Subject: Benchtop haematocrit centrifuge

Hello,

We supply small clinics and vets, who need a packed-cell reading within minutes. Please design a benchtop microhaematocrit centrifuge for 24 capillaries a run. We plan 3,000 a year, at a build cost under 280 euros.

The tubes are to ISO 12772: 75 mm long, 1.2 to 1.8 mm across, plugged with clay at one end. They need at least 10,000 g at the outer end. Users want to read the result without taking the tubes out, though blood columns are never filled quite alike.

Benches are crowded. Closed, it may take 300 mm of width, 360 mm of depth and 260 mm of height, and it must open under a shelf 500 mm above the bench. One person carries it, so 8 kg at most. It runs on 220 V, 50 Hz, through a standard detachable C13 cord.

It must satisfy IEC 61010-2-020. The lid must not open while anything turns, even in a power cut, yet samples must be recoverable without power. People will tug at the locked lid; allow 130 N at its front edge. Shutting it should take one hand and under 30 N. Somebody will forget a partner tube, and the machine should then stop by itself. Service staff check the speed with a stroboscope, lid shut.

Tubes break. Blood must stay where it can be wiped up, and away from the electrics. Surfaces are wiped with 70% ethanol, and whatever holds the tubes is washed in detergent.

We will build it ourselves. We are plastics moulders with a small metal shop. Our mould slides travel only square to the opening direction, and final assembly is two people with hand tools.

Regards,
Head of product, laboratory supplies

The designer's answer:

**What one tube asks of the machine**

A 75 mm tube lying radially needs its inner end clear of the centre fixing. I put the outer ends at 86 mm radius, which leaves the inner ends at 11 mm, 2 mm outside the 9 mm radius of the cover knob's spigot. At 11,000 rpm that gives 1.118 × 10⁻⁵ × 8.6 cm × 11,000² = 11,630 g. The required 10,000 g needs about 10,200 rpm.

A larger, slower rotor is the alternative. At 110 mm radius 9,100 rpm would do, but the case grows with the rotor, from 270 to about 318 mm wide. The limit is 300 mm, so the small, fast rotor wins.

One tube weighs 0.2 g with its centre at 48.5 mm, so it pushes outward with 13 N. A missing partner leaves the same 13 N rotating 183 times a second.

**A rotor that is also the reading table**

A milled aluminium rotor would be strong enough, but 24 slots in each of 3,000 rotors is a lot of cutting. The cost aim decides for glass-filled nylon, PA6-GF30, moulded over a turned stainless hub. The rim runs at 105 m/s. As a free ring it carries density × speed², 1,360 × 105² = 15 MPa; slots and corners raise that locally, so spin tests must confirm it.

The slots are 2 mm wide for 1.8 mm tubes. A rubber strip in the rim cushions the outer ends. A clear polycarbonate cover centres in a cone and keeps the tubes down. Its underside carries spiral lines for every 2%, fitted to columns of 46 to 60 mm. With the knob slackened, the user turns the cover until the lines fit the column, so unequal filling within that range doesn't matter.

The hub sits on a tapered 14 mm shaft. A cross pin drives it, and an M5 screw holds it down.

**Letting the spindle float**

A rigidly bolted motor would send that 13 N into the bench. Instead the brushless motor drives the rotor directly, and stands on a steel plate on three soft rubber mounts. I estimate the first resonance at about 700 rpm, far below working speed; this is to be tested.

A travel switch is the usual way to feel imbalance. Here an unpaired tube gives 9.7 g mm on more than 1,250 g of motor, a shift under 0.01 mm, which no such switch can feel. An accelerometer on the motor plate can: at 11,000 rpm shift and tilt together shake it by an estimated 1.6 g.

**Keeping a burst and a spill inside**

A chamber moulded into the case would save a part, but would leave plastic alone to face a broken rotor. I use a separate bowl, spun from 1.5 mm stainless 304, on four M8 steel pillars. They stand on a 6 mm steel chassis of about 1.9 kg. A 10 mm chassis would add 1.2 kg and pass the 8 kg limit.

The collar of the housing drips 0.6 mm inside the bowl's wall, and a foam ring closes the joint. A rubber boot rises 11 mm above the bowl's floor round the shaft, so spills stay on the floor. The lock's slot is another way in. A gutter on the lock plate leads what enters there to a drip shield over the power supply, and out through the base.

**A lid that stays locked without power**

A lock held shut by current would open in a power cut. This hook falls shut under a spring, and a solenoid only releases it. The solenoid's 6 N acts 36 mm from the pivot, 216 N mm. The spring takes up to 37 N mm of that and the rest leaves 10 N against friction at the tooth, 17 mm from the pivot, which is to be tested. A timer on the motor's Hall signal lets current reach the solenoid only after 2 s of standstill. Without power, a rod through a 4 mm hole above the display wedges the hook aside. The rod also works while the rotor coasts. Before release it must be barred until the rotor stands, even without power. What has to be worked out is a bar that needs no mains: one that the turning shaft itself keeps shut, or one that takes longer to undo than the longest coast, which must be measured first.

A 130 N tug at the tab, 241 mm from the hinge, becomes 140 N at the hook, 223 mm from it. Seal and lid springs bring this to about 150 N. The hook's shank, 6.3 × 2 mm and loaded 5.9 mm off its centre, sees about 78 MPa. The right ear of the lock plate takes 110 N on a 12.5 mm lever, about 115 MPa in an 18 × 2 mm section. That is the highest stress I find in the path.

Lid and hook switches in series, and a separate reed switch worked by a magnet in the lid, must all close before the motor can run.

A seal squeezed all round would make the lid heavy to shut. Only a narrow buffer beside the lock is squeezed, by 1.5 mm; a rubber lip wipes the chamber's mouth, except along the hinge side. I estimate 20 N to latch. Two torsion springs roughly balance the lid, which opens 78 degrees. A window over the spindle serves the stroboscope. The rotor screw's socket, seen through the knob, looks the same six times a turn and could pass for a wrong speed. A slot 2 mm wide, milled 0.5 mm deep across one side of the knob's boss, is therefore the single mark. It puts the knob out of balance by less than 0.1 g mm.

**A leaning front from a straight-pulling mould**

The front leans back 23 degrees so that the display and seven keys face the user. Slides that travel only level can't core holes square to it. The display's opening therefore flares enough for a level slide, and the seven key holes are milled. Screw bosses square to the slope would lock the housing in its mould, so they sit on a separate panel frame, cemented inside.

**Made and bought**

At 3,000 a year moulds pay for the housing, base, lid, keypad, frame and shield. They ask for even walls, draft and rounded corners. Brackets, striker, hook and motor plate are laser-cut sheet, changed without tooling; most are galvanised stock that needs no paint. The bowl is spun, since a pair of drawing dies has little to earn back. Hinge blocks are die-cast zinc. Boot, seal and strip are moulded EPDM. Motor, 24 V supply, solenoid, switches, display, mounts and the fused C14 inlet are bought.

**Two people with screwdrivers**

The chassis is the workbench: motor, supply, drive board, inlet, shield and bowl all go on it in the open. It then drops on to pins in the base and is screwed down, and the feet screw through into it. The housing, already carrying lock, panel and hinge blocks, comes down from above and takes five screws from below. Because the inlet stands on the chassis, the housing lifts off without touching mains wiring. Lid and rotor come last.

**Check against the brief**

- Tubes: met; 24 slots, 2 mm wide for up to 1.8 mm.
- Acceleration: 11,630 g at 11,000 rpm, against 10,000 g. Not shown yet is that the 100 W motor reaches this speed; the rotor's air drag must be worked out.
- Reading within minutes: to be tested; about 5 is usual at this g.
- Reading in place: shown for columns of 46 to 60 mm. The zero is fixed for a 4 mm clay plug, and a plug 1 mm longer raises a reading of 45% by about 1 point. This stays open: the buyer must say what fill and error to allow for, or the cover needs a zero that shifts.
- Closed size: met, 270 × 320 × 235 mm with feet, against 300 × 360 × 260.
- Shelf: met; the open lid reaches 440 mm of 500.
- Mass: met, 7 kg of 8.
- Supply and cord: the C14 inlet takes the cord. The 24 V supply's order text must still call for 220 V, 50 Hz input.
- Locked while anything turns: not met yet, because of the release rod. In a power cut the hook itself stays shut; with power on, the standstill timer is to be tested.
- Recovery without power: to be tested. Nothing yet blocks the release rod while the rotor still coasts.
- Tug of 130 N: not shown yet; 115 MPa at the worst place found, but the lock plate's DX51D has no guaranteed yield strength. It needs a grade that has one, such as S250GD with 250 MPa, and a pull test.
- Shutting under 30 N: to be tested; estimate 20 N.
- Stop on a missing tube: to be tested.
- Strobe check: to be tested; the window gives the view, and the slot on the knob is the single mark.
- Spills, ethanol and detergent: not met yet for blood mist; the rest is to be tested, above all on the clear polycarbonate and at the open 0.75 mm gaps round the keys.
- IEC 61010-2-020, including a rotor burst: to be tested.
- Hand assembly: to be tried, above all pressing in the hinge pins.
- Cost: not costed. Before release parts, moulds and labour must be priced against 280 euros. The moulded rotor, spun bowl and unpainted sheet parts serve it.

I accept one weak spot: the knob takes seven turns, the price of 12 mm of thread. A second stays open. The engraved scale leaves the cover slightly out of balance, so its lines are only 0.05 mm deep; what remains must be worked out against the sway cut-off.

A third can't stay. The lid's lip stops spray, but the rotor draws air in through the lid and blows it out at the hinges, so the chamber isn't airtight. Blood mist from a broken tube leaves with that air, and once the rotor stops it can also sink past the shaft to the electrics. Before release the cover must seal against the rotor's rim, so that the mist stays in a part that is washed anyway; how tightly it holds at full speed is to be tested. The cover's edge runs at 101 m/s, where the air spun inside can press with ½ × 1.2 × 101² = 6,100 Pa and lift a thin cover that is held only at its centre. What has to be worked out is a seal that follows this lift, yet still lets a fingertip turn the cover. The model doesn't have this seal yet, nor anything to bar the release rod while the rotor coasts.

design.py (build123d, millimetres) builds the pieces and their assembly, and ends with product, the parts list, where each made piece names the folder of its shop programs. Its other words: bodies: what moves as one, the first standing still; joins: how the copies of a body hold; joints: a tree, each at 0 in the pose drawn; after: joints that move first; holds_by: the pair that keeps a setting, or hand, or load; lifts_off: kept on by its weight, or free to be pulled out; loose: taken away before the rest moves; stops: copies that meet at the end of a range; followers: pushed along until they touch; springs: their two ends; cables: drawn only; order: each copy with the way it comes from, and how far; show: about six seconds of the product at work; comes_out: pulls right out; bends: pressed aside as the other moves; limbs: a latch, tab or flap that bends as part of its piece; yearly: how many are made in a year; spec: the ratings, loads, sizes and flows of such a product. Part 1 of 3:

FILE: design.py
from functools import cache
from math import cos, radians, sin, tan

from build123d import *


# Body. The rotor's axis is z, and heights are over the bench.
WALL, DRAFT, SHUT_OFF = 3, 1, 4  # an opening's edges lean further where the mould's halves shut on each other
CORNER_R, ROOT_R = 1.5, 0.8  # inside corners between walls, and at the roots of ribs and bosses
FOOT_Z, FLOOR_Z, SEAM_Z, DECK_Z, COLLAR_Z = 8, 23, 54, 194, 198
LIP_H, SEAT_Z, SEAT_W = 3, 193.3, 162  # lip at the seam; sunk seat of the hinges
CHAMBER_R, COLLAR_T, SKIRT_R, SKIRT_Z = 106, 2.5, 103.2, 178.8
FOAM_T = 4  # the bowl's rim squeezes it by 30%
STATION_STEP = 15
STATIONS = [  # from front to back: seam r, crease z, ridge r, ridge z, lean of the front, deck r, rake of the base
    (194.5, 71, 192.5, 73.5, 0.39, 131.5, 1.7),
    (192, 71, 189.5, 75, 0.38, 130, 1.55),
    (181.5, 71.5, 173.5, 86, 0.33, 126.5, 1.2),
    (163, 81, 150, 119, 0.23, 123, 0.95),
    (147, 109, 134.5, 158, 0.18, 121.5, 0.8),
    (138.5, 142, 126, 180, 0.15, 121, 0.65),
    (135, 160, 123, 191.5, 0.15, 121, 0.6),
    (137, 165, 124.5, 192.5, 0.15, 123.5, 0.6),
    (144, 166, 132, 192.5, 0.15, 131, 0.7),
    (145, 166, 134.5, 192.5, 0.15, 133.5, 0.7),
    (136, 166, 127.5, 192.5, 0.15, 126.5, 0.7),  # the back
    (127.5, 166, 121.5, 192.5, 0.15, 120.5, 0.7),
    (125, 166, 119.5, 192.5, 0.15, 118.5, 0.7)]
TRAY = [(22, FLOOR_Z), (11, 29), (5, 36), (1.7, 45), (0, SEAM_Z)]  # inset from the seam, height
SCOOP, SCOOP_R = (0, -148, 207.5), 26
FEET = [(s * 62, y) for y in (-125.5, 77) for s in (1, -1)]  # rear pair
FOOT_STUD_D, FOOT_STUD_L = 5, 30
POSTS = [(0, -186.3, SEAM_Z, 8.5), *[(s * x, y, top, bore) for x, y, top, bore in ((118.5, -59, 122, 8.5), (90, 78, 172, 12)) for s in (1, -1)]]  # x, y, top, bore
POST_MOUTHS = [(121.5, -60.5), (-121.5, -60.5)]
INLET = Plane((0, 118, 88), x_dir=(-1, 0, 0), z_dir=(0, 1, 0)).location  # on the chassis, so that the housing lifts off it
INLET_CUT = (27.5, 47.5)  # IEC 60320 C14 with a switch and a 5 x 20 fuse, T 3.15 A
# The inlet's switch, about its rocker's pivot. In each pole a sprung plunger snaps over a blade's ridge, and joins the blade to a fixed contact
ROCKER_SEAT, ROCKER_TILT, ROCKER_PIN_D, POLES, STEM_L = Pos(0, 14, 2), 9, 1.2, [(0, -3.5), (0, 3.5)], 9
RIDGE_Z, RIDGE_SLOPE, BLADE_L, CONTACT_W = -12.4, 15, 5, 3.2
SNAP_D, SNAP_L, SNAP_TRAVEL = 3, 8, 0.7
SNAP_REACH = (-RIDGE_Z * cos(radians(RIDGE_SLOPE)) - SNAP_D / 2) / cos(radians(RIDGE_SLOPE + ROCKER_TILT))  # to the centre of the plunger's round tip
CONTACT_X, SNAP_SPRING_L = SNAP_REACH * sin(radians(ROCKER_TILT)) + SNAP_D / 2, SNAP_REACH + SNAP_D / 2 - SNAP_L
INLET_PINS, INLET_SWITCH_TABS = [(-7, -15.5), (7, -15.5), (0, -11.5)], [(x, ROCKER_SEAT.position.Y + y) for x in (-4, 4) for _, y in POLES]

# Control panel, in a frame that leans with the front: y up the slope, z outward.
PANEL = Rot(90 - 23, 0, 0)
KEY_D, KEY_HOLE_D, KEY_PROUD, KEY_WALL, KEY_TRAVEL, KEY_STOP = 13, 14.5, 2, 1.5, 0.5, 0.7
KEY_ARC, KEY_STEP, KEY_Y = 128, 11, 14
KEYS = [(KEY_ARC * sin(radians(k * KEY_STEP)), KEY_Y + KEY_ARC * (1 - cos(radians(k * KEY_STEP)))) for k in range(-3, 4)]
PCB_T, KEY_BOARD_Z, TACT_H, TACT_TRAVEL = 1.6, 163, 5, 0.25
KEYPAD_Z = KEY_BOARD_Z + TACT_H + KEY_TRAVEL - TACT_TRAVEL
SPINE_Y, ARM_W, ARM_STEPS = -12, 6, [-2.5, 9, 16, 18, 16, 9, -2.5]  # the arms lie close behind the front, so that a key also works when pressed from above
KEYPAD_SCREWS = [(x, SPINE_Y - 3.5) for x in (-58, -12, 12, 58)]
KEY_BOARD_SCREWS = [(s * x, y) for x, y in ((36, 6), (54, 48)) for s in (1, -1)]
DISPLAY_W, DISPLAY_H, DISPLAY_Y, DISPLAY_Z, DISPLAY_T = 65, 34, 58.5, 178, 7.5
GLASS_Z = DISPLAY_Z + DISPLAY_T + 0.2
DISPLAY_SCREWS = [(x, y) for x in (-39, 39) for y in (-15, 15)]
FRAME_T, FRAME_SIDE, FRAME_TOP = 3, 59, 82.5
KEY_PLUGS = {"ribbon": (-24, 47), "solenoid": (34, 34.5), "lid": (-56, 38), "reed": (53, 37), "display": (-42, 37)}  # no two have the same number of pins
RELEASE_Z, RELEASE_D = 154.5, 4

# Lid, drawn shut, with its rim on z = 0.
LID_OPEN, HINGE_Y, HINGE_Z = 78, 104, 206
LID_R, LID_Y, LID_H, LID_WALL, HOOD_W, HOOD_LEAN = 120.5, -10, 37, 2.5, 160, 13
DOME = [(0, 0, 83), (2.6, 20, 83), (4.3, 25.3, 60), (8.8, 30, 33), (14.8, 32.2, 8), (50, 35.7, 4), (85, LID_H, 0)]  # inset, height, slope
DOME_LEAN, DOME_OVAL = 0.23, 0.15
TAB_Y = LID_Y - LID_R + 18
LINER_Z, LINER_TOP, SIGHT_D, WINDOW_T = 4, 15.5, 33, 1.5
LID_SCREWS = [(s * x, y) for x, y in ((108, -32), (71, 91)) for s in (1, -1)]
RIB_T, BAFFLE_TOP = 1.8, 30.5
SEAL_ARC, SEAL_Z, SEAL_TIP, HINGE_PAD_Z = 296, 2.5, -3, 189
SEAL_PRESS, BUFFER_PRESS, BUFFER_ARC, BUFFER_ANGLE = 0.25, 1.5, 1.3, -6  # the lip's bead in the mouth, and a buffer on the collar beside the striker
PIN_D, PIN_L, PIN_Z = 4, 30, HINGE_Z - COLLAR_Z
POST_X, POST_W, POST_DEPTH, END_POST_X, END_POST_W, END_POST_DEPTH, KNUCKLE_W, KNUCKLE_GAP = 45.5, 6.2, 10, 62, 10, 12, 4.5, 7
HINGE_SCREWS = [(s * x, HINGE_Y) for s in (1, -1) for x in (POST_X, 60)]
# Torsion springs: wire, mean radius, pitch, degrees wound, first and last leg.
# The lid's pair gives 430 N mm shut and 180 open, against 370 and 35 of its weight
LID_SPRINGS = {s: (1.2, 4.3, -1.25 * s, 8 * 360 - LID_OPEN, 6, 9) for s in (1, -1)}
LID_SPRING_PRELOAD = 56
LID_SPRING_SEATS = {s: Plane((s * 64.3, HINGE_Y, HINGE_Z), x_dir=(0, 0, 1), z_dir=(1, 0, 0)).location for s in (1, -1)}
LID = Pos(0, HINGE_Y, HINGE_Z) * Rot(-LID_OPEN, 0, 0) * Pos(0, -HINGE_Y, -PIN_Z)
STRIKER_Y, STRIKER_W, STRIKER_T, STRIKER_OUT = -119, 10, 4, 17
STRIKER = Plane.YZ.offset(-STRIKER_T / 2).location * Pos(STRIKER_Y, -STRIKER_OUT)
REED_ANGLE, REED_SCREWS, REED_FLANGE, MAGNET_D, MAGNET_L = 27, [(-7, 3.5), (7, 3.5)], 3, 5, 20  # a magnet in the lid works a reed switch under the deck
REED, MAGNET = Rot(0, 0, REED_ANGLE) * Pos(0, -117, 181.5), Rot(0, 0, REED_ANGLE) * Pos(0, -119.5, 8)

# Lock, about the hook's pivot on the plate's front: y up, z forward
LOCK = Pos(0, -112.5, 168) * Rot(90, 0, 0)
SHEET_T, HOOK_T, HOOK_Z, HOOK_SWING = 2, 2, 5.5, 19
TOOTH_Y, ARM_LOW, ARM_TOP, SWITCH_PIN = 16.6, -6, 2.5, (-14, -19)  # the tooth clears the eye's sill by 0.6 when the lid is pressed home
CAM_ROOT, CAM_W, CAM_LEG, CAM_ANGLE = (-6, -17.5), 13, 12, 45  # the tab that a release rod wedges aside
PIVOT_D, BUSH_D, BUSH_BORE, BUSH_H = 5, 10, 3.2, HOOK_Z + HOOK_T + 0.2
LOCK_SCREWS, LOCK_EAR_Z, EAR_W = [(-52, -103.5), (18, -124)], 182, 18  # the lid's pull lies on the line between the screws
EAR_Y = LOCK_EAR_Z - LOCK.position.Z - 2 * SHEET_T
WING_X, WING_TOP, WING_LOW, WING_LEG, WING_ANGLE = 13, -11, -50, 34, 18
WING = Pos(WING_X, 0, -2 * SHEET_T) * Rot(0, WING_ANGLE, 0) * Pos(0, 0, 2 * SHEET_T)
SOLENOID_L, SOLENOID_W, SOLENOID_H, SOLENOID_T, SOLENOID_AXIS, STROKE, PLUNGER_OUT = 39, 28, 24, 1.6, 13.1, 10, 26
SOLENOID_SCREWS, SOLENOID_LEADS = [(-10, 0), (10, 0)], [(14.4, 34, 22), (16.4, 34, 22)]
SOLENOID = Pos(18.6, ARM_LOW - 1 - SOLENOID_L / 2) * Rot(0, 0, -90)  # on the wing, its push pin under the hook's arm
REST_W, REST_X = 12, SOLENOID_L / 2 + PLUNGER_OUT - SHEET_T
REST = (SOLENOID * Pos(REST_X, 0), REST_W, 90, 15)  # the ledge that the plunger falls back on: place, width, angle, leg
GUTTER, GUTTER_W = Pos(-2, WING_LOW - 1) * Rot(0, 0, -94), 24  # catches what runs in at the striker's slot, and falls to the right, clear of the key board
FOLDS = [*[(Pos(x, EAR_Y) * Rot(0, 0, 90), EAR_W, angle, leg) for (x, _), angle, leg in zip(LOCK_SCREWS, (-90, 90), (9, 13.5))],
         (Pos(WING_X, (WING_TOP + WING_LOW) / 2), WING_TOP - WING_LOW, -WING_ANGLE, WING_LEG), (GUTTER, GUTTER_W, 120, 17)]
ARM_L, SPRING_PIN = 40, (7.9, -17)
LOCK_SPRING, LOCK_SPRING_SEAT = (0.8, 6, 0.9, 3 * 360 + 163, 20, 25), LOCK * Pos(0, 0, 0.9)  # 28 N mm shut, 37 open
SWITCH_T, SWITCH_HOLES, LEVER_ROOT = 6.4, [(-4.75, 0), (4.75, 0)], (-8.6, 7.6, 0)
SWITCH_TAGS = {"COM": -8, "NO": 0.8, "NC": 8}
LEVER_UP = Rot(0, 0, -90) * Rot(0, 180, 0)
LID_SWITCH, HOOK_SWITCH = Pos(-24.4, 3.4, SWITCH_T / 2), Pos(-25.1, -40.4, SWITCH_T / 2) * LEVER_UP
LEVER_LIFT, LEVER_PRESS, LOCK_LEVER = 12.5, 9, 35  # the levers are set by bending

# Chassis and drive
CHASSIS_Z, CHASSIS_T, MOUNT_H, PLATE_T, MOTOR_D, MOTOR_H = 33, 6, 15, 3, 62, 70
BED_Z = CHASSIS_Z + CHASSIS_T
PLATE_Z = BED_Z + MOUNT_H
MOTOR_Z = PLATE_Z + PLATE_T
CHASSIS_SCREWS, CHASSIS_PINS, CHASSIS_PIN_D = [(s * x, y) for x, y in ((30, -143), (104, 48)) for s in (1, -1)], [(96, -22), (-90, 48)], 5
MOUNTS = [(40 * cos(radians(a)), 40 * sin(radians(a))) for a in (90, 210, 330)]
MOTOR_SCREWS = [(x, y) for x in (-16, 16) for y in (-16, 16)]
PILLARS, PILLAR_H, PILLAR_D, PILLAR_FLATS = [(x, y) for x in (-72, 72) for y in (-26, 26)], 80, 8, 13  # they hold the bowl in a rotor crash
BOWL_Z, BOWL_R, BOWL_H, BOWL_T, BOWL_CORNER, BOWL_HOLE = BED_Z + PILLAR_H, 105.3, 57, 1.5, 16, 84
BOOT_T, BOOT_H, BOOT_FALL, BOOT_HOLE, BOOT_PRESS = 3, 12.5, 1, 19, 0.3  # stiff and low, since the rotor's suction draws it toward the hub
SUPPLY, SUPPLY_SCREWS = Pos(-13, -85, BED_Z), [(x, y) for x in (-58.5, 58.5) for y in (-38.5, 38.5)]
SUPPLY_TERMINALS = [(71, -41 + 9.5 * k, 19.5) for k in range(7)]
SHIELD_H, SHIELD_T, SHIELD_POSTS = 45, 2, [(-100, -29), (74, -128), (74, -48)]
SHIELD_TOP, SHIELD_FALL, DRAIN, DRAIN_D, DRAIN_Z = BED_Z + SHIELD_H + SHIELD_T, 1.5, (-100.5, -80), 12, 75
STANDOFF_H, TIE_Z, TIE_REACH = 8, 94, 10
DRIVE_BOARD, DRIVE_BOARD_SIZE = Pos(0, 80, BED_Z + STANDOFF_H), (140, 56)
DRIVE_BOARD_SCREWS = [(x, y) for x in (-65, 65) for y in (-23, 20)] + [(-2, -23)]
DRIVE_PLUGS = {"supply": (50, -21), "motor": (14, -21), "hall": (-18, -23), "sway": (-37, -23), "brake": (-52, -21), "ribbon": (-40, 20)}
RESISTOR, RESISTOR_SCREWS = Pos(-95, 10, BED_Z), [(-10, -9), (10, 9)]
EARTHS, BOWL_STUD, LOCK_WASHER_T, TAG_T = [(90, 36 - 14 * k) for k in range(4)], Pos(52, 58, BOWL_Z) * Rot(180, 0, 0), 0.9, 0.8
BRACKET_W, BRACKET_LOW, BRACKET_TOP, BRACKET_LEG = 44, BED_Z + 2 * SHEET_T - INLET.position.Z, 33, 22
BRACKET_FOOT, BRACKET_SCREWS = (Pos(0, BRACKET_LOW) * Rot(0, 0, -90), BRACKET_W, -90, BRACKET_LEG), [(-14, 99), (14, 99)]
SENSOR, SENSOR_SCREWS = Rot(0, 0, 150) * Pos(43, 0), [(5, -7.5), (5, 7.5)]  # one unpaired capillary shakes it by 0.4 g at 5000 rpm and 1.6 at 11000; the drive is cut at half of that

# Rotor, from the shaft's shoulder. Slots take ISO 12772 capillaries, 75 long and up to 1.8 across.
HUB_Z, HUB_D, HUB_H, SHAFT_D, TAPER = 134, 24, 24, 14, 0.3  # the cone centres the rotor, and doesn't lock
DRIVE_PIN_Z, DRIVE_PIN_L, NOTCHES, NOTCH_W, NOTCH_H, NOTCH_LEAD = 5, 18, 3, 3.7, 7, 4.7  # the lead-ins meet in ridges, so the pin always finds a notch
HUB_GROOVE, SLEEVE_Z = (12, 15), 9  # the rotor is moulded into the groove and over a knurl
PLACES, WORK_R, SLOT_W, SLOT_Z, CAPILLARY_D, CAPILLARY_L = 24, 86, 2, HUB_H, 1.5, 75
ROTOR_R, ROTOR_H, RIM_R, GUTTER_Z, STRIP_T, STRIP_H = 91.5, 31, 88.5, 20, 2.7, 8
SEAT_R, SEAT_SLOPE = 17, 0.5  # the cone that centres the cover
SHAFT_H, SCREW_D, SCREW_L, SCREW_PITCH, SCREW_DEPTH, SCREW_WASHER_T = 16, 5, 35, 0.8, 8.5, 1.6
STUD_D, STUD_PITCH, STUD_RELIEF, STUD_NECK, STUD_Z, STUD_TOP = 12, 1.75, 3, 9.4, 28, 43
COVER_Z, COVER_R, COVER_T, COVER_HOLE = HUB_Z + GUTTER_Z + STRIP_H, 88, 2.5, 18.5
SCALE_ZERO, SCALE_LONG, SCALE_SHORT, SCALE_STEP, SCALE_DEPTH = 82, 60, 46, 2, 0.05  # deeper spirals would unbalance the cover
KNOB_D, KNOB_H, KNURL_H, NECK_D, SPIGOT_D, SPIGOT_H = 42, 30, 17, 28, 18, 5.5  # the knurl is drawn smooth
PILOT_D, PILOT_H, PILOT_PLAY = 13, 6, 0.03  # centres the knob on the hub
WELL_D, WELL_BOSS_D, WELL_H, WELL_EDGE, KNOB_ROUND = 36, 21, 7, 0.6, 2
MARK_W, MARK_DEPTH = 2, 0.5  # the stroboscope's mark; it runs out in the boss's chamfers, clear of the thread
CLIP_Z, CLIP_D, CLIP_W = 1.5, 17, 1.3  # groove for a DIN 471 circlip 18
KNOB_Z = COVER_Z + COVER_T - SPIGOT_H

UP = (Align.CENTER, Align.CENTER, Align.MIN)
DOWN = (Align.CENTER, Align.CENTER, Align.MAX)
BENCH, FLIP, ALONG_X = Pos(0, 0, 0), Rot(180, 0, 0), Rot(0, 90, 0)
CUT = Mode.SUBTRACT


def outline(*corners):
    """A face through corners (x, y) or (x, y, radius)."""
    with BuildSketch() as sketch:
        add(Face(Wire.make_polygon([c[:2] for c in corners])))
        for x, y, radius in (c for c in corners if len(c) == 3):
            fillet(sketch.vertices().sort_by_distance((x, y, 0))[0], radius)
    return sketch.face()


def both_sides(*corners):
    return outline(*corners, *[(-c[0], *c[1:]) for c in reversed(corners)])


def turned(*corners, arc=360):
    """A profile (r, z) revolved about z; an arc lies evenly about -y."""
    return Solid.revolve(Plane.XZ * outline(*corners), arc, Axis.Z).rotate(Axis.Z, -90 - arc / 2)


def peg(x, y, d, tip, root, draft=0.5):
    """A boss or cored hole, d across at its tip, that widens toward its root."""
    length = abs(root - tip)
    return Solid.make_cone(d / 2, d / 2 + length * tan(radians(draft)), length, Plane((x, y, tip), z_dir=(0, 0, root - tip)))


def block(x, y, width, depth, tip, root, draft=DRAFT):
    """The same for a rib or slot."""
    grow = 2 * abs(root - tip) * tan(radians(draft))
    return Solid.make_loft([Pos(x, y, z) * Wire.make_rect(width + g, depth + g) for z, g in ((tip, 0), (root, grow))], ruled=True)


def flange(width, t, angle, leg):
    """A sheet that leaves x = 0 along +x and bends up, with an inside radius of one thickness."""
    edge, axis = Face.make_rect(width, t, Plane.YZ.shift_origin((0, 0, t / 2))), Axis((0, 0, 2 * t), (0, -1, 0))
    return Solid.revolve(edge, angle, axis) + Solid.extrude(edge, (leg, 0, 0)).rotate(axis, angle)


def fold(place, width, angle, leg):
    """A flange of a sheet that lies under z = 0; a negative angle bends it down."""
    return place * (Pos(0, 0, -SHEET_T) if angle > 0 else FLIP) * flange(width, SHEET_T, abs(angle), leg)


def spring_legs(wire, r, pitch, wrap, first, last):
    """Root and tip of both legs of a torsion spring that is wound about z."""
    end = Rot(0, 0, wrap) * Pos(r, 0, pitch * wrap / 360)
    return [(Vector(r, 0, 0), Vector(r, -first, 0)), (end.position, (end * Pos(0, last)).position)]


def torsion_spring(wire, r, pitch, wrap, *legs):
    rise = pitch * wrap / 360
    with BuildPart() as spring:  # the coils are drawn as a ring
        add(Pos(0, 0, min(rise, 0) - 0.52 * wire) * washer(2 * r - 1.04 * wire, 2 * r + 1.04 * wire, abs(rise) + 1.04 * wire))
        add([Solid.make_cylinder(wire / 2, (tip - root).length, Plane(root, z_dir=tip - root)) for root, tip in spring_legs(wire, r, pitch, wrap, *legs)])
    return spring.part


def ring(rows):
    """A closed curve round the body through one (r, z) for each station, mirrored to the left."""
    half = [Vector(r * sin(radians(k * STATION_STEP)), -r * cos(radians(k * STATION_STEP)), z) for k, (r, z) in enumerate(rows)]
    points = [Vector(-p.X, p.Y, p.Z) for p in half[:0:-1]] + half
    across = (-rows[-1][0] * radians(STATION_STEP), 0, 0)
    return Wire([Edge.make_spline(points, tangents=[across, across], parameters=list(range(len(points))), scale=False)])


def seam(inset, z, raked=0):
    return ring([(s[0] - inset - raked * s[6], z) for s in STATIONS])


def skin(*bands):
    """A solid from bands of rings: smooth within a band, creased between bands."""
    faces = [face for band in bands for face in Shell.make_loft(band).faces()]
    return Solid(Shell([Face(bands[0][0]), *faces, Face(bands[-1][-1])])).fix()


def flanks(inset, foot_z):
    """The housing's bands: upright wall, swept shoulder and flared front."""
    def front(t):
        rows = []
        for _, _, ridge_r, ridge_z, lean, deck_r, _ in STATIONS:
            ridge_z = min(ridge_z, DECK_Z - 1.3 * inset)  # inside, the small step under the deck's edge is smoothed out
            high = DECK_Z - ridge_z
            r = deck_r + high * lean * (1 - t) + (ridge_r - deck_r - high * lean) * (1 - t) ** 7
            rows.append((r - inset * (0.85 - 0.4 * lean), ridge_z + high * t - inset))
        return ring(rows)

    foot = seam(inset, foot_z)
    crease = ring([(r - inset - (z - SEAM_Z) * tan(radians(DRAFT)), z - inset) for r, z, *_ in STATIONS])
    flare = [front(t) for t in (0, 0.08, 0.2, 0.35, 0.5, 0.7, 0.85, 1)]
    return [foot, crease], [crease, flare[0]], flare


@cache
def hull(inset=0):
    return skin(*flanks(inset, SEAM_Z - inset))


@cache
def tray(inset=0):
    """The base's form, with the lip that locates the housing."""
    rings = [seam(inset * across, z + inset * up, raked) for (raked, z), across, up in zip(TRAY, (0.2, 0.6, 0.9, 1, 1), (1, 0.8, 0.45, 0.2, 0))]
    lip = max(inset, WALL / 2 + 0.2)
    root, top = seam(lip, SEAM_Z), seam(lip, SEAM_Z + LIP_H - 0.3 + inset)
    return skin(rings, *([[rings[-1], root]] if lip > inset else []), [root, top])


def rear_openings():
    """The vents, and a notch for the inlet that is open to the seam"""
    with BuildPart() as openings:
        with Locations(INLET):
            add(block(0, -6, 32.5, 65, -4, 10))
            add([block(s * x, 10, 3, 50, -12, 14) for x in range(26, 62, 7) for s in (1, -1)])
    return openings.part


def reveal(grow=0):
    """The display's window, which opens wide enough for a level slide."""
    with BuildPart() as window:
        for z, width, height, corner in ((GLASS_Z, DISPLAY_W, DISPLAY_H, 1), (GLASS_Z + 13, DISPLAY_W + 4, DISPLAY_H + 12, 4)):
            with BuildSketch(Plane((0, DISPLAY_Y, z))):
                RectangleRounded(width + 2 * grow, height + 2 * grow, corner + grow)
        loft()
    return window.part


def front_openings():
    """The window, and the hole for a release rod."""
    return [PANEL * reveal(), Pos(0, -146, RELEASE_Z) * Rot(90, 0, 0) * peg(0, 0, RELEASE_D, -8, 12)]


def frame_room(play=0):
    """The panel frame's outline, drawn through the front."""
    side, top = FRAME_SIDE + play, FRAME_TOP + play
    return Solid.extrude(Pos(0, 0, 150) * both_sides((32.5, 32, 3), (32.5, 1, 2), (39.8, 1, 2), (39.8, 33, 4), (side, 42, 3), (side, 53, 3), (44, top, 4)), (0, 0, 60))


def make_housing(milled=True):
    with BuildPart() as inside:  # bosses
        add([peg(x, y, 7, top, DECK_Z) for x, y, top, _ in POSTS])
        add([peg(x, y, 7.5, LOCK_EAR_Z, DECK_Z) for x, y in LOCK_SCREWS])
        add([REED * peg(x, y, 6.2, REED_FLANGE, 12) for x, y in REED_SCREWS])
        # ribs that locate the panel frame at its top and sides
        add([block(s * x, -143.5, 2, 9, low, low + 22, 0.5) for x, low in ((30, 146), (FRAME_SIDE + 1.2, 107)) for s in (1, -1)])
        add(PANEL * frame_room(0.1), mode=CUT)
        add([peg(x, y, 12, HINGE_PAD_Z, DECK_Z) for x, y in HINGE_SCREWS])
        with Locations(SCOOP):
            Sphere(SCOOP_R + COLLAR_T)
        add(hull(WALL / 2), mode=Mode.INTERSECT)
    outward, inward = flanks(0, SEAM_Z), flanks(WALL, SEAM_Z + LIP_H)
    rebate = [outward[0][0], seam(WALL / 2, SEAM_Z), seam(WALL / 2 + 0.05, SEAM_Z + LIP_H), inward[0][0]]
    # chamber mouth: a collar above the deck and a skirt that drips into the bowl
    outer = CHAMBER_R + COLLAR_T
    mouth = turned((0, SKIRT_Z), (SKIRT_R + FOAM_T - 0.2, SKIRT_Z), (outer, DECK_Z - 2), (outer - 0.2, COLLAR_Z - 0.5), (outer - 0.7, COLLAR_Z), (0, COLLAR_Z))
    with BuildPart() as seat:
        add(block(0, 100, SEAT_W, 70, SEAT_Z, COLLAR_Z - 1))
        add(mouth, mode=CUT)
        fillet(seat.edges().filter_by(GeomType.CIRCLE).group_by(Axis.Z)[0], CORNER_R)
    with BuildPart() as housing:
        add(skin(*[band[::-1] for band in outward[::-1]], *zip(rebate, rebate[1:]), *inward))
        for corner in (inward[-1][0], inward[-1][-1]):  # inside the shoulder's ridge and the deck's edge
            fillet(housing.edges().sort_by(lambda edge: edge.distance_to(corner @ 0.5))[0], CORNER_R)
        add(mouth)
        fillet(housing.edges(Select.NEW), CORNER_R)
        add(inside.part)
        add(seat.part, mode=CUT)
        add(turned((0, SKIRT_Z), (SKIRT_R, SKIRT_Z), (CHAMBER_R, COLLAR_Z), (0, COLLAR_Z)), mode=CUT)
        add([block(s * POST_X, 100, KNUCKLE_GAP + 2 * KNUCKLE_W + 2, 24, SEAT_Z, COLLAR_Z + 1) for s in (1, -1)], mode=CUT)
        add([peg(x, y, 3.4, HINGE_PAD_Z, COLLAR_Z) for x, y in HINGE_SCREWS], mode=CUT)
        # finger scoop, and a slot that narrows to centre the striker
        with Locations(SCOOP):
            Sphere(SCOOP_R, mode=CUT)
        add(block(0, STRIKER_Y, STRIKER_T + 0.8, STRIKER_W + 2, DECK_Z - WALL - 1.5, COLLAR_Z, 9), mode=CUT)
        add(front_openings(), mode=CUT)
        add([peg(x, y, 2.4, top + 40, top, 0.3) & hull(WALL - 0.2) for x, y, top, _ in POSTS], mode=CUT)
        add([peg(x, y, 2.2, DECK_Z - 0.7 * WALL, LOCK_EAR_Z) for x, y in LOCK_SCREWS + spots(REED, REED_SCREWS)], mode=CUT)
        add(rear_openings(), mode=CUT)
        if milled:  # the keys lean, and a level slide can't core their holes
            with Locations([PANEL * Pos(key_face(x, y).origin) for x, y in KEYS]):
                Cylinder(KEY_HOLE_D / 2, 30, mode=CUT)
    return housing.part


def make_panel_frame():
    """Cemented behind the front; it frames the display and carries it and the key board."""
    within = [PANEL.inverse() * hull(inset) for inset in (WALL, WALL + FRAME_T)]
    with BuildPart() as frame:
        add(frame_room())
        add(within[1], mode=CUT)
        add([peg(x, y, 5.8, KEY_BOARD_Z, 205) for x, y in KEY_BOARD_SCREWS])
        add([peg(x, DISPLAY_Y + y, 4.8, DISPLAY_Z, 205) for x, y in DISPLAY_SCREWS])
        add(reveal(1.6))
        add(within[0], mode=Mode.INTERSECT)
        add(reveal(), mode=CUT)
        add(block(0, DISPLAY_Y, DISPLAY_W + 4, DISPLAY_H + 4, GLASS_Z, DISPLAY_Z), mode=CUT)
        add([peg(x, y, 2.1, KEY_BOARD_Z + 13, KEY_BOARD_Z) for x, y in KEY_BOARD_SCREWS], mode=CUT)
        add([peg(x, DISPLAY_Y + y, 1.7, DISPLAY_Z + 6, DISPLAY_Z) for x, y in DISPLAY_SCREWS], mode=CUT)
    return frame.part


def make_base():
    with BuildPart() as posts:
        add([peg(x, y, bore + 3.5, top, FLOOR_Z) for x, y, top, bore in POSTS])
        add([peg(x, y, 11, SEAM_Z - 2, FLOOR_Z) for x, y in POST_MOUTHS])
        add(Pos(-200, -250) * Solid.make_box(400, 400, SEAM_Z - 0.5) - tray(2), mode=CUT)
    with BuildPart() as base:
        add(tray())
        add([peg(x, y, 22, FOOT_Z, FLOOR_Z + 5, 9) for x, y in FEET])
        fillet(base.edges(Select.NEW), CORNER_R)
        add(tray(WALL), mode=CUT)
        add([peg(x, y, 18, FOOT_Z + WALL, CHASSIS_Z, 9) for x, y in FEET], mode=CUT)
        add([peg(x, y, 11, CHASSIS_Z, FOOT_Z + 1) for x, y in FEET])
        fillet(base.edges().filter_by(GeomType.CIRCLE).group_by(Axis.Z)[1], CORNER_R)
        add([peg(x, y, FOOT_STUD_D + 0.8, CHASSIS_Z, FOOT_Z) for x, y in FEET], mode=CUT)
        add(posts.part)
        fillet(base.edges(Select.NEW).filter_by_position(Axis.Y, -100, 100), ROOT_R)  # the four tall posts
        # seats and pins for the chassis, and the drain's outlet
        add([peg(x, y, 8, CHASSIS_Z, FLOOR_Z + 1) for x, y in CHASSIS_SCREWS] + [peg(x, y, CHASSIS_PIN_D - 0.6, BED_Z + 1, FLOOR_Z + 1) for x, y in CHASSIS_PINS])
        fillet(base.edges(Select.NEW), ROOT_R)
        add([peg(x, y, 2.6, FLOOR_Z + 2.2, CHASSIS_Z) for x, y in CHASSIS_SCREWS], mode=CUT)
        add(peg(*DRAIN, DRAIN_D + 1.5, FLOOR_Z + 5, FLOOR_Z - 1), mode=CUT)
        add([peg(x, y, bore, top - WALL, FOOT_Z) for x, y, top, bore in POSTS], mode=CUT)
        add([peg(x, y, 7.5, SEAM_Z - 4, FOOT_Z) for x, y in POST_MOUTHS], mode=CUT)
        add([peg(x, y, 3.9, top, top - WALL) for x, y, top, _ in POSTS], mode=CUT)
        with GridLocations(8, 70, 9, 2):  # vents
            add(block(0, -20, 3, 45, FLOOR_Z + 5, FLOOR_Z - 1), mode=CUT)
    return base.part


@cache
def key_face(x, y):
    """The plane of a key's face, which follows the front; in the panel's frame."""
    point, normal = (PANEL.inverse() * hull()).find_intersection_points(Axis((x, y, 250), (0, 0, -1)))[0]
    return Plane(point + Vector(0, 0, KEY_PROUD), x_dir=Vector(0, 1, 0).cross(normal), z_dir=normal)


def key_steps(rise=0):
    """What lies behind the keypad's stepped spine and arms."""
    end = ARM_STEPS[0] + rise
    corners = [(x + s * (KEY_D / 2 + 1), z + rise) for (x, _), z in zip(KEYS, ARM_STEPS) for s in (-1, 1)]
    return Solid.extrude(Plane.XZ.offset(100) * outline((-150, -60), (-150, end), *corners[1:-1], (150, end), (150, -60)), (0, 200, 0))


def make_keypad():
    """Seven hollow keys on spring arms; a pin in each presses its switch, and two feet then land on the board."""
    board = KEY_BOARD_Z - KEYPAD_Z
    with BuildPart() as keypad:
        with BuildSketch():
            with Locations((0, SPINE_Y - 3.5)):
                Rectangle(2 * KEYS[-1][0] + ARM_W, 7)
            for x, y in KEYS:
                with Locations((x, (y + SPINE_Y) / 2)):
                    Rectangle(ARM_W, y - SPINE_Y)
        extrude(amount=30, both=True)
        add(key_steps(), mode=CUT)
        add([peg(x, y, 5.6, board, 30) for x, y in KEYPAD_SCREWS])
        add(key_steps(KEY_WALL), mode=Mode.INTERSECT)
        for (x, y), arm in zip(KEYS, ARM_STEPS):
            face = Plane(Pos(0, 0, -KEYPAD_Z) * key_face(x, y).location)
            with BuildPart() as key:
                add(peg(x, y, KEY_D, face.origin.Z + 7, arm, 0.6))
                split(bisect_by=face, keep=Keep.BOTTOM)
                fillet(key.faces().sort_by(Axis.Z)[-1].edges(), 0.6)
                with BuildSketch(face):  # the label's recess, with a nib that sets it upright
                    Circle(KEY_D / 2 - 1.1)
                    SlotCenterPoint((0, 5.5), (0, 4.4), 2, mode=CUT)
                extrude(amount=-0.3, mode=CUT)
            add(peg(x, y, KEY_D - 2 * KEY_WALL, face.origin.Z + 7, arm, 0.7).split(face.offset(-1.8), Keep.BOTTOM), mode=CUT)
            add(peg(x, y, 2.6, 0, 50).split(face.offset(-1), Keep.BOTTOM))
            add([block(x + s * (KEY_D - 0.6) / 2, y, 1.3, 3, board + KEY_STOP, arm, 0.5) for s in (1, -1)])
        add([peg(x, y, d, KEY_WALL, root) for x, y in KEYPAD_SCREWS for d, root in ((1.7, board), (2.8, 30))], mode=CUT)
    return keypad.part


def make_key_board():
    with BuildPart() as board:
        with BuildSketch():
            add(both_sides((64, -20, 2), (76, 0, 2), (76, 40, 2), (60, 54, 2)))
            with Locations(KEY_BOARD_SCREWS):
                Circle(1.6, mode=CUT)
            with Locations(KEYPAD_SCREWS):
                Circle(1.2, mode=CUT)
        extrude(amount=PCB_T)
    return board.part


def make_drive_board():
    with BuildPart() as board:
        with BuildSketch():
            RectangleRounded(*DRIVE_BOARD_SIZE, 4)
            with Locations(DRIVE_BOARD_SCREWS):
                Circle(1.6, mode=CUT)
        extrude(amount=PCB_T)
    return board.part


def dome(inset=0):
    """The lid's form: a dome that leans back like the front, and a hood over the hinges."""
    rows = [(LID_R - step - inset * sin(radians(slope)), z - inset * cos(radians(slope))) for step, z, slope in DOME]
    rings = [Pos(0, LID_Y + DOME_LEAN * z, z) * Wire([Edge.make_ellipse(r, r - DOME_OVAL * max(z, 0))]) for r, z in rows]
    with BuildPart() as form:
        add(block(0, 60, HOOD_W - 2 - 2 * inset, 120, LID_H - 3.5 - inset, -inset, 1.5))
        fillet(form.edges().group_by(Axis.Z)[-1].filter_by(Axis.Y), 4 - inset)
        add(skin(rings[:2], rings[1:5], rings[4:]))
        split(bisect_by=Plane(Pos(0, HINGE_Y + 3 - inset, 0) * Rot(HOOD_LEAN - 90, 0, 0)), keep=Keep.BOTTOM)
        if inset:
            fillet(form.faces().sort_by(Axis.Y)[-1].edges().sort_by(Axis.Z)[1:], LID_WALL / 2)
    return form.part


def hinge_opening():
    """In the back of the shell, for the hinges and the spent air."""
    return block(0, HINGE_Y + 3, 2 * END_POST_X + END_POST_W + 4, 20, LINER_TOP + 2, -1, SHUT_OFF)


def make_lid_shell():
    roof, within = LID_H - LID_WALL, dome(LID_WALL / 2)
    with BuildPart() as bosses:
        add([peg(x, y, 6, LINER_TOP, roof) for x, y in LID_SCREWS])
        add(block(0, STRIKER_Y - 4, STRIKER_T + 5.5, STRIKER_W + 12, 1, roof, 0.5))
        add(within, mode=Mode.INTERSECT)
    with BuildPart() as cradle:  # for the magnet
        with Locations(MAGNET):
            add([block(x, -1.2, 1.5, MAGNET_D + 5.5, 0, roof, 0.5) for x in (-7, 0, 7)])
            Cylinder(MAGNET_D / 2 + 0.05, MAGNET_L, rotation=(0, 90, 0), mode=CUT)
        add(within, mode=Mode.INTERSECT)
    with BuildPart() as shell:
        with Locations((0, TAB_Y)):  # lifting tab, hollow below
            add(turned((0, 0), (24.5, 0), (24, 4.5, 2.5), (0, 4.5)))
        add(peg(0, TAB_Y, 43, 2, 0, 14) - peg(0, LID_Y, 2 * LID_R + 0.4, -1, 3), mode=CUT)
        add(dome())
        add(dome(LID_WALL), mode=CUT)
        add(bosses.part)
        fillet(shell.edges(Select.NEW).sort_by(Axis.Z)[1:], ROOT_R)
        add(cradle.part)
        add(hinge_opening(), mode=CUT)
        add(peg(0, 0, SIGHT_D, roof - 1, LID_H + 1), mode=CUT)
        add([peg(x, y, 2.2, LINER_TOP + (14 if y > 0 else 8), LINER_TOP) for x, y in LID_SCREWS], mode=CUT)
        add(STRIKER * make_striker(), mode=CUT)
    return shell.part


def channel(grow):
    """The wedge in the liner's ceiling that leads air to the outlet."""
    return Solid.make_loft([Pos(0, 0, z) * both_sides((1 + side, 27), (24 + side, 94)).outer_wire() for z, side in ((13.5, 9 + grow), (21.5 + grow, grow / 2))], ruled=True)


def air_outlet():
    return block(0, 96, 61, 7, 8, 26, SHUT_OFF)


def air_inlets():
    """Notches under the window, through which the rotor draws air from between shell and liner"""
    top = LID_H - LID_WALL - WINDOW_T
    return [block(0, 0, *size, top - 3, top + 1) for size in ((18, 44), (44, 18))]


def make_lid_liner(drilled=True):
    sight, outer, top = SIGHT_D / 2, CHAMBER_R + COLLAR_T, LID_H - LID_WALL - WINDOW_T
    ceiling = [(sight, 17), (sight + 3, 17, 2), (26, 21.5, 10), (CHAMBER_R, 13, 4), (CHAMBER_R + 0.2, LINER_Z)]
    # the knuckle's heel lands on the deck when the lid is open
    heel = [(HINGE_Y + (HINGE_Z - SEAT_Z + (z - PIN_Z) * cos(radians(LID_OPEN))) / sin(radians(LID_OPEN)), z) for z in (11, LINER_TOP)]
    wire, coil, *_ = LID_SPRINGS[1]
    front = [(91, LINER_TOP), (91, LINER_Z), (HINGE_Y - 6, LINER_Z), (HINGE_Y - 5.5, 1, 1.5)]
    inner_knuckle = outline(*front, (HINGE_Y + 7, 1, 4), *heel)
    outer_knuckle = outline(*front, (HINGE_Y + 7, 1, 3), (HINGE_Y + 7.5, LINER_TOP))
    with BuildPart() as hinge:
        extrude(Plane.YZ.offset(POST_X) * inner_knuckle, 10, (-1, 0, 0))
        extrude(Plane.YZ.offset(POST_X) * outer_knuckle, 10, (1, 0, 0))
        add(block(POST_X, HINGE_Y, KNUCKLE_GAP + 2 * KNUCKLE_W - 0.2, 40, 0, top, 0.6), mode=Mode.INTERSECT)
        add(block(POST_X - 0.5, 91, 23, LID_WALL, LINER_Z, LINER_TOP))
        add(block(35, 96, LID_WALL, 11, LINER_Z, LINER_TOP))
        add(block(POST_X + 8.5, HINGE_Y - 9, 4.8, 5, PIN_Z + coil + wire / 2, LINER_TOP))  # the spring's leg lifts this lug
    with BuildPart() as ribs:  # a wall that keeps spent air from the inlets, and ribs behind the knuckles
        add(block(0, 88, 72, RIB_T, BAFFLE_TOP, LINER_TOP - 1))
        add([block(s * 36, 65, RIB_T, 60, BAFFLE_TOP, LINER_TOP - 1) for s in (1, -1)])
        fillet(ribs.edges().filter_by(lambda edge: edge.is_interior), LID_WALL / 2)
        add([block(s * x, y, RIB_T, 60, 28, LINER_TOP - 1) for x, y in ((41, 65), (51, 64)) for s in (1, -1)])
    with BuildPart() as liner:
        add(turned((0, top), (0, LINER_Z), (outer - 0.2, LINER_Z), (outer, LINER_TOP), (CHAMBER_R, LINER_TOP), (25.5, 24, 8), (sight + 2.5, 20, ROOT_R), (sight + 2, top)))
        add(channel(LID_WALL))
        add(ribs.part)
        fillet(liner.edges(Select.NEW), ROOT_R)
        add(turned((0, top), (sight - 0.3, top), *ceiling, (0, LINER_Z)), mode=CUT)
        add(air_inlets(), mode=CUT)
        add(channel(0), mode=CUT)
        add(air_outlet(), mode=CUT)
        add(turned((CHAMBER_R + 0.2, LINER_Z), (CHAMBER_R + 0.3, 1.5), (outer - 0.3, 1.5), (outer - 0.2, LINER_Z), arc=36), rotation=(0, 0, 180))
        add([hinge.part, hinge.part.mirror(Plane.YZ)])
        add([block(s * POST_X, HINGE_Y + 4, KNUCKLE_GAP - 0.15, 30, 20, 0, 0.6) for s in (1, -1)], mode=CUT)
        with BuildSketch(Plane.XY.offset(LINER_TOP)):
            for x, y in LID_SCREWS:
                SlotCenterPoint((0.95 * x, 0.95 * y), (x, y), 7)
            Circle(CHAMBER_R + 1, mode=CUT)
            with Locations(LID_SCREWS):
                Circle(1.6, mode=CUT)
        extrude(amount=-LID_WALL)
        if drilled:
            with Locations((POST_X, HINGE_Y, PIN_Z), (-POST_X, HINGE_Y, PIN_Z)):
                Cylinder(PIN_D / 2 + 0.1, KNUCKLE_GAP + 2 * KNUCKLE_W + 0.2, rotation=(0, 90, 0), mode=CUT)
    return liner.part


def make_lid_seal():
    """A channel of 60 Shore A that grips the liner's rim. Its lip wipes the chamber's mouth; its buffer stops the lid, and lifts it clear of the unlocked hook."""
    a, b, low = CHAMBER_R + 0.2, CHAMBER_R + COLLAR_T - 0.2, -BUFFER_PRESS
    mouth = CHAMBER_R + low * (CHAMBER_R - SKIRT_R) / (COLLAR_Z - SKIRT_Z)
    with BuildPart() as seal:
        add(turned((a - 2, SEAL_Z), (a - 1.5, 9), (a + 0.1, 9), (a + 0.1, LINER_Z), (b - 0.1, LINER_Z), (b - 0.1, 9), (b + 1.4, 9), (b + 2.4, SEAL_Z, 0.8),
                   (a + 0.3, SEAL_Z, 0.8), (a - 0.8, low + 1), (mouth + SEAL_PRESS, low), (a - 0.9, SEAL_TIP), (a - 1.7, SEAL_TIP), arc=SEAL_ARC))
        add(turned((a - 1, SEAL_Z), (b + 0.7, SEAL_Z), (b - 0.7, low, 0.5), (a - 1, low), arc=BUFFER_ARC), rotation=(0, 0, BUFFER_ANGLE))
    return seal.part


def make_window():
    r, top = SIGHT_D / 2 - 0.2, WINDOW_T + LID_WALL
    with BuildPart() as window:
        add(turned((0, top), (r - 0.1, top), (r, WINDOW_T), (r + 3, WINDOW_T), (r + 3, 0), (r - 1.8, 0), (r - 2, top - 2), (0, top - 2)))
    return window.part


def make_striker():
    half = STRIKER_W / 2
    with BuildPart() as striker:
        with BuildSketch():
            add(outline((-half, 0, 1.5), (half, 0, 1.5), (half, 41, 0.8), (half - 2, 41, 0.8), (-half, 23, 3)))
            with Locations((0, 7.5)):
                RectangleRounded(4, 9, 0.5, mode=CUT)
            with Locations((0, 23)):  # the plastic keys through it
                Circle(2, mode=CUT)
        extrude(amount=STRIKER_T)
    return striker.part


def spring_pocket(side):
    """In a hinge block's end post, open to the back and to the knuckle"""
    wire, coil, *_ = LID_SPRINGS[side]
    across = 2 * coil + wire + 0.2
    with BuildPart() as pocket:
        add(Rot(-90, 0, 0) * block(side * (END_POST_X - POST_X - 1.8), SEAT_Z - HINGE_Z, END_POST_W, across, -across / 2, 40, 0.5))
        fillet(pocket.edges().group_by(Axis.Y)[0].filter_by(Axis.X), coil)
    return pocket.part


def make_hinge_block(side=1, drilled=True):
    axis_z, span = HINGE_Z - SEAT_Z, END_POST_X - POST_X
    with BuildPart() as hinge:
        with BuildPart() as post:
            add(block(0, 0, POST_W, POST_DEPTH - 0.6, axis_z + 5, 0, 0.6))
            fillet(post.edges().group_by(Axis.Z)[-1].filter_by(Axis.X), 4.5)
        with BuildPart() as end_post:
            add(block(side * span, 0, END_POST_W, END_POST_DEPTH, axis_z + 6.5, 0, 0.6))
            for y, radius in ((-1, 2.5), (1, 1.5)):
                fillet(end_post.edges().sort_by_distance((side * 40, y * 20, axis_z / 2))[0], radius)
            fillet(end_post.edges().group_by(Axis.Z)[-1], 1)
        add(block(side * span / 2, 0, span, POST_DEPTH - 1, 2, 0))
        add(spring_pocket(side), mode=CUT)
        if drilled:
            with Locations((0, 0, axis_z)):  # the pin goes in through the end post
                Cylinder(PIN_D / 2, 3 * span, rotation=(0, 90, 0), mode=CUT)
            with Locations([(side * (x - POST_X), 0) for x, _ in HINGE_SCREWS[:2]]):  # M3
                Cylinder(1.5, 7, align=UP, mode=CUT)
                Cylinder(1.25, 8.5, align=UP, mode=CUT)
    return hinge.part


def make_lid_spring(side=1):
    return torsion_spring(*LID_SPRINGS[side])


def lock_plate_face():
    left, right = LOCK_SCREWS[0][0] - EAR_W / 2, LOCK_SCREWS[1][0] + EAR_W / 2
    high, low = spots(GUTTER, [(0, -GUTTER_W / 2), (0, GUTTER_W / 2)])
    gutter = [high, low, (low[0], WING_LOW)]
    with BuildSketch() as face:
        add(outline((left, EAR_Y), (left, -4, 6), (-31, WING_LOW, 4), *gutter, (WING_X, WING_LOW), (WING_X, WING_TOP), (WING_X - 2, WING_TOP, 0.9), (WING_X - 2, WING_TOP + 2, 0.9), (WING_X, WING_TOP + 2),
                    (right, 0, 3), (right, EAR_Y), (right - EAR_W, EAR_Y), (right - EAR_W, EAR_Y - 2, 1), (left + EAR_W, EAR_Y - 2, 1), (left + EAR_W, EAR_Y)))
        Circle(1.6, mode=CUT)
    return face.face()


def wing_strap():
    return SOLENOID * Pos(REST_X / 2, 0) * Face.make_rect(REST_X, REST_W)


def make_lock_plate():
    with BuildPart() as plate:
        extrude(lock_plate_face(), SHEET_T, (0, 0, -1))
        add([fold(*flap) for flap in FOLDS])
        extrude(WING * wing_strap(), -SHEET_T)
        add(WING * fold(*REST))
        with Locations([LOCK.inverse() * Pos(x, y, LOCK_EAR_Z) for x, y in LOCK_SCREWS] + [WING * SOLENOID * Pos(p) for p in SOLENOID_SCREWS]):
            Cylinder(1.7, 3 * SHEET_T, mode=CUT)
        with Locations(LID_SWITCH, HOOK_SWITCH), Locations(SWITCH_HOLES):
            Cylinder(1, 2 * SWITCH_T, mode=CUT)
        with Locations(SPRING_PIN):
            Cylinder(1.5, 2 * SHEET_T, mode=CUT)
    return plate.part


def hook_face():
    x, low, high = CAM_ROOT[0], CAM_ROOT[1] - CAM_W / 2, CAM_ROOT[1] + CAM_W / 2
    tooth = [(-3.2, 8, 2), (-3.2, TOOTH_Y, 0.5), (1, TOOTH_Y), (1, TOOTH_Y + 0.6), (-3.6, 21.8), (-9.5, 21.8, 3)]
    tail = [(-9.5, 2, 6), (-18, -13, 5), (-18, low, 3), (x, low), (x, high), (x - 2, high, 0.9), (x - 2, high + 2, 0.9), (-2, high + 2, 2)]
    with BuildSketch() as face:
        add(outline(*tooth, *tail, (2, ARM_LOW, 3), (ARM_L, ARM_LOW, 1), (ARM_L, ARM_TOP, 3), (8, ARM_TOP, 3), (4, 6.5, 3)))
        Circle(PIVOT_D / 2, mode=CUT)
    return face.face()


def make_hook():
    with BuildPart() as hook:
        extrude(hook_face(), HOOK_T, (0, 0, 1))
        with Locations(CAM_ROOT):
            add(flange(CAM_W, HOOK_T, CAM_ANGLE, CAM_LEG))
        with Locations(SWITCH_PIN):
            Hole(1.5)
    return hook.part


def make_pivot_bush():
    with BuildPart() as bush:
        Cylinder(BUSH_D / 2, HOOK_Z, align=UP)
        Cylinder(PIVOT_D / 2 - 0.1, BUSH_H, align=UP)
        Hole(BUSH_BORE / 2)
    return bush.part


def make_lock_spring():
    return torsion_spring(*LOCK_SPRING)


def bracket_face():
    with BuildSketch() as face:
        add(both_sides((BRACKET_W / 2, BRACKET_LOW), (BRACKET_W / 2, BRACKET_TOP, 3)))
        Rectangle(*INLET_CUT, mode=CUT)
    return face.face()

def make_inlet_bracket():
    with BuildPart() as bracket:
        extrude(bracket_face(), SHEET_T, (0, 0, -1))
        add(fold(*BRACKET_FOOT))
        with Locations([INLET.inverse() * Pos(x, y, BED_Z) for x, y in BRACKET_SCREWS]):
            Cylinder(2.25, 3 * SHEET_T, mode=CUT)
    return bracket.part


def spots(frame, points):
    return [tuple((frame * Pos(p)).position)[:2] for p in points]


SWITCH_SCREWS = spots(LID_SWITCH, SWITCH_HOLES) + spots(HOOK_SWITCH, SWITCH_HOLES)
CHASSIS_TAPS = {PILLAR_D: PILLARS, FOOT_STUD_D: FEET, 4: MOUNTS + SHIELD_POSTS + EARTHS + BRACKET_SCREWS, 3: spots(DRIVE_BOARD, DRIVE_BOARD_SCREWS) + spots(RESISTOR, RESISTOR_SCREWS)}
CHASSIS_HOLES = {CHASSIS_PIN_D: CHASSIS_PINS, 4.2: CHASSIS_SCREWS, 3.4: spots(SUPPLY, SUPPLY_SCREWS)}


def chassis_face():
    with BuildSketch() as face:
        add(both_sides((38, -150, 8), (82, -135, 8), (82, -56, 10), (110, -38, 10), (114, 56, 6), (75, 56, 6), (75, 106, 8)))
        Circle(22, mode=CUT)  # air for the motor and the supply
        with Locations(spots(SUPPLY, [(0, 0)])):
            RectangleRounded(80, 56, 10, mode=CUT)
        with Locations((EARTHS[0][0] + 27, (EARTHS[0][1] + EARTHS[-1][1]) / 2)):  # room for the earth tags' sleeves
            RectangleRounded(40, 52, 4, mode=CUT)
    return face.face()


def make_chassis():
    with BuildPart() as chassis:
        extrude(chassis_face(), CHASSIS_T, (0, 0, 1))
        for d, places in [*CHASSIS_TAPS.items(), *CHASSIS_HOLES.items()]:
            with Locations(places):
                Hole(d / 2)
    return chassis.part


def basin(inset=0):
    """The drip shield's form: a tray that falls to a pipe."""
    with BuildPart() as form:
        with BuildSketch(Plane.XY.offset(SHIELD_TOP)):
            add(outline((-90, -135, 10), (68, -135, 6), (68, -35, 6), (-110, -35, 6), (-110, -98, 10)))
            offset(amount=-inset)
        extrude(amount=-15, taper=2)
        split(bisect_by=Plane(Pos(*DRAIN, DRAIN_Z + inset) * Rot(0, -SHIELD_FALL, 0)))
        fillet(form.faces().sort_by(Axis.Z)[0].edges(), 1.5 * SHIELD_T - inset)
        add(peg(*DRAIN, DRAIN_D - 2 * inset, FLOOR_Z - 2, SHIELD_TOP - SHIELD_T))
        fillet(form.edges(Select.NEW), SHIELD_T / 2 + inset)
    return form.part


def make_drip_shield():
    """Leads what runs in at the striker's slot over the power supply and out through the base."""
    with BuildPart() as shield:
        with BuildSketch(Plane.XY.offset(SHIELD_TOP)):
            with Locations(SHIELD_POSTS[0]):
                RectangleRounded(11, 18, 4)
            with Locations(SHIELD_POSTS[1:]):
                RectangleRounded(18, 11, 4)
            with Locations(SHIELD_POSTS):
                Circle(2.25, mode=CUT)
        extrude(amount=-SHIELD_T)
        add(basin())
        add(basin(SHIELD_T), mode=CUT)
    return shield.part


def make_motor_plate(tapped=True):
    with BuildPart() as plate:
        with BuildSketch() as face:
            Circle(MOTOR_D / 2)
            for x, y in MOUNTS:
                SlotCenterPoint((x / 2, y / 2), (x, y), 18)
            with Locations(SENSOR * Pos(-10, 0)):
                RectangleRounded(40, 24, 4)
            fillet(face.vertices().sort_by_distance((0, 0, 0))[:8], 4)
            Circle(10, mode=CUT)
            with Locations(MOUNTS + MOTOR_SCREWS):
                Circle(2.25, mode=CUT)
        extrude(amount=PLATE_T)
        if tapped:
            with Locations(spots(SENSOR, SENSOR_SCREWS)):
                Hole(1.5)
    return plate.part


def make_bowl():
    inner, hole = BOWL_R - BOWL_T, BOWL_HOLE / 2
    with BuildPart() as bowl:
        add(turned((hole, 0), (BOWL_R, 0, BOWL_CORNER + BOWL_T), (BOWL_R, BOWL_H), (inner, BOWL_H), (inner, BOWL_T, BOWL_CORNER), (hole, BOWL_T)))
        with Locations(PILLARS):
            Hole(PILLAR_D / 2 + 0.25)
    return bowl.part


def make_bowl_seal():
    return washer(2 * SKIRT_R, 2 * (SKIRT_R + FOAM_T), FOAM_T)  # closed-cell, self-adhesive


def make_boot():
    """A grommet in the bowl's floor and a cap that sheds spills; it stands clear of the swaying motor, and its neck lies under the hub."""
    hole, neck, crown = BOWL_HOLE / 2, BOOT_HOLE / 2, BOOT_H - BOOT_FALL
    groove = [(hole + 4, BOWL_T - BOOT_PRESS), (hole + BOOT_PRESS, BOWL_T - BOOT_PRESS), (hole + BOOT_PRESS, BOOT_PRESS), (hole + 2, BOOT_PRESS)]
    with BuildPart() as boot:
        add(turned((neck, BOOT_H), (hole - 2, crown, 5), (hole - 0.5, 3.5, 1.5), (hole + 4, 2.5), *groove, (hole + 1.5, -1.5), (hole - 1.5, -1.5),
                   (hole - 2 - BOOT_T, crown - BOOT_T, 5 - BOOT_T), (neck, BOOT_H - BOOT_T)))
    return boot.part


def cone_r(z):
    return (SHAFT_D - TAPER * z) / 2


def seat_r(z):
    return SEAT_R + SEAT_SLOPE * (z - SLOT_Z)


def make_hub():
    r, land, stud, neck, clear, (low, high) = HUB_D / 2, (PILOT_D - PILOT_PLAY) / 2, STUD_D / 2, STUD_NECK / 2, SCREW_D / 2 + 0.25, HUB_GROOVE
    throat, deep = cone_r(SHAFT_H), SHAFT_H + 2
    with BuildPart() as hub:
        add(turned((0, 0), (r - 0.5, 0), (r, 0.5), (r, low), (r - 1, low), (r - 1, high), (r, high), (r, HUB_H), (land, HUB_H, 0.4), (land, STUD_Z - 0.5), (land - 0.5, STUD_Z), (0, STUD_Z)))
        add(turned((0, STUD_Z), (neck, STUD_Z), (neck, STUD_Z + STUD_RELIEF), (stud, STUD_Z + STUD_RELIEF), (stud, STUD_TOP - 1), (stud - 1, STUD_TOP), (0, STUD_TOP)))
        add(turned((0, 0), (cone_r(0), 0), (throat, SHAFT_H), (throat, deep), (clear, deep + (throat - clear) * tan(radians(20))), (clear, STUD_TOP), (0, STUD_TOP)), mode=CUT)
        with PolarLocations(0, NOTCHES, angular_range=180):
            Box(HUB_D, NOTCH_W, NOTCH_H, align=UP, mode=CUT)
            Box(HUB_D, NOTCH_LEAD * 2 ** 0.5, NOTCH_LEAD * 2 ** 0.5, rotation=(45, 0, 0), mode=CUT)
    return hub.part
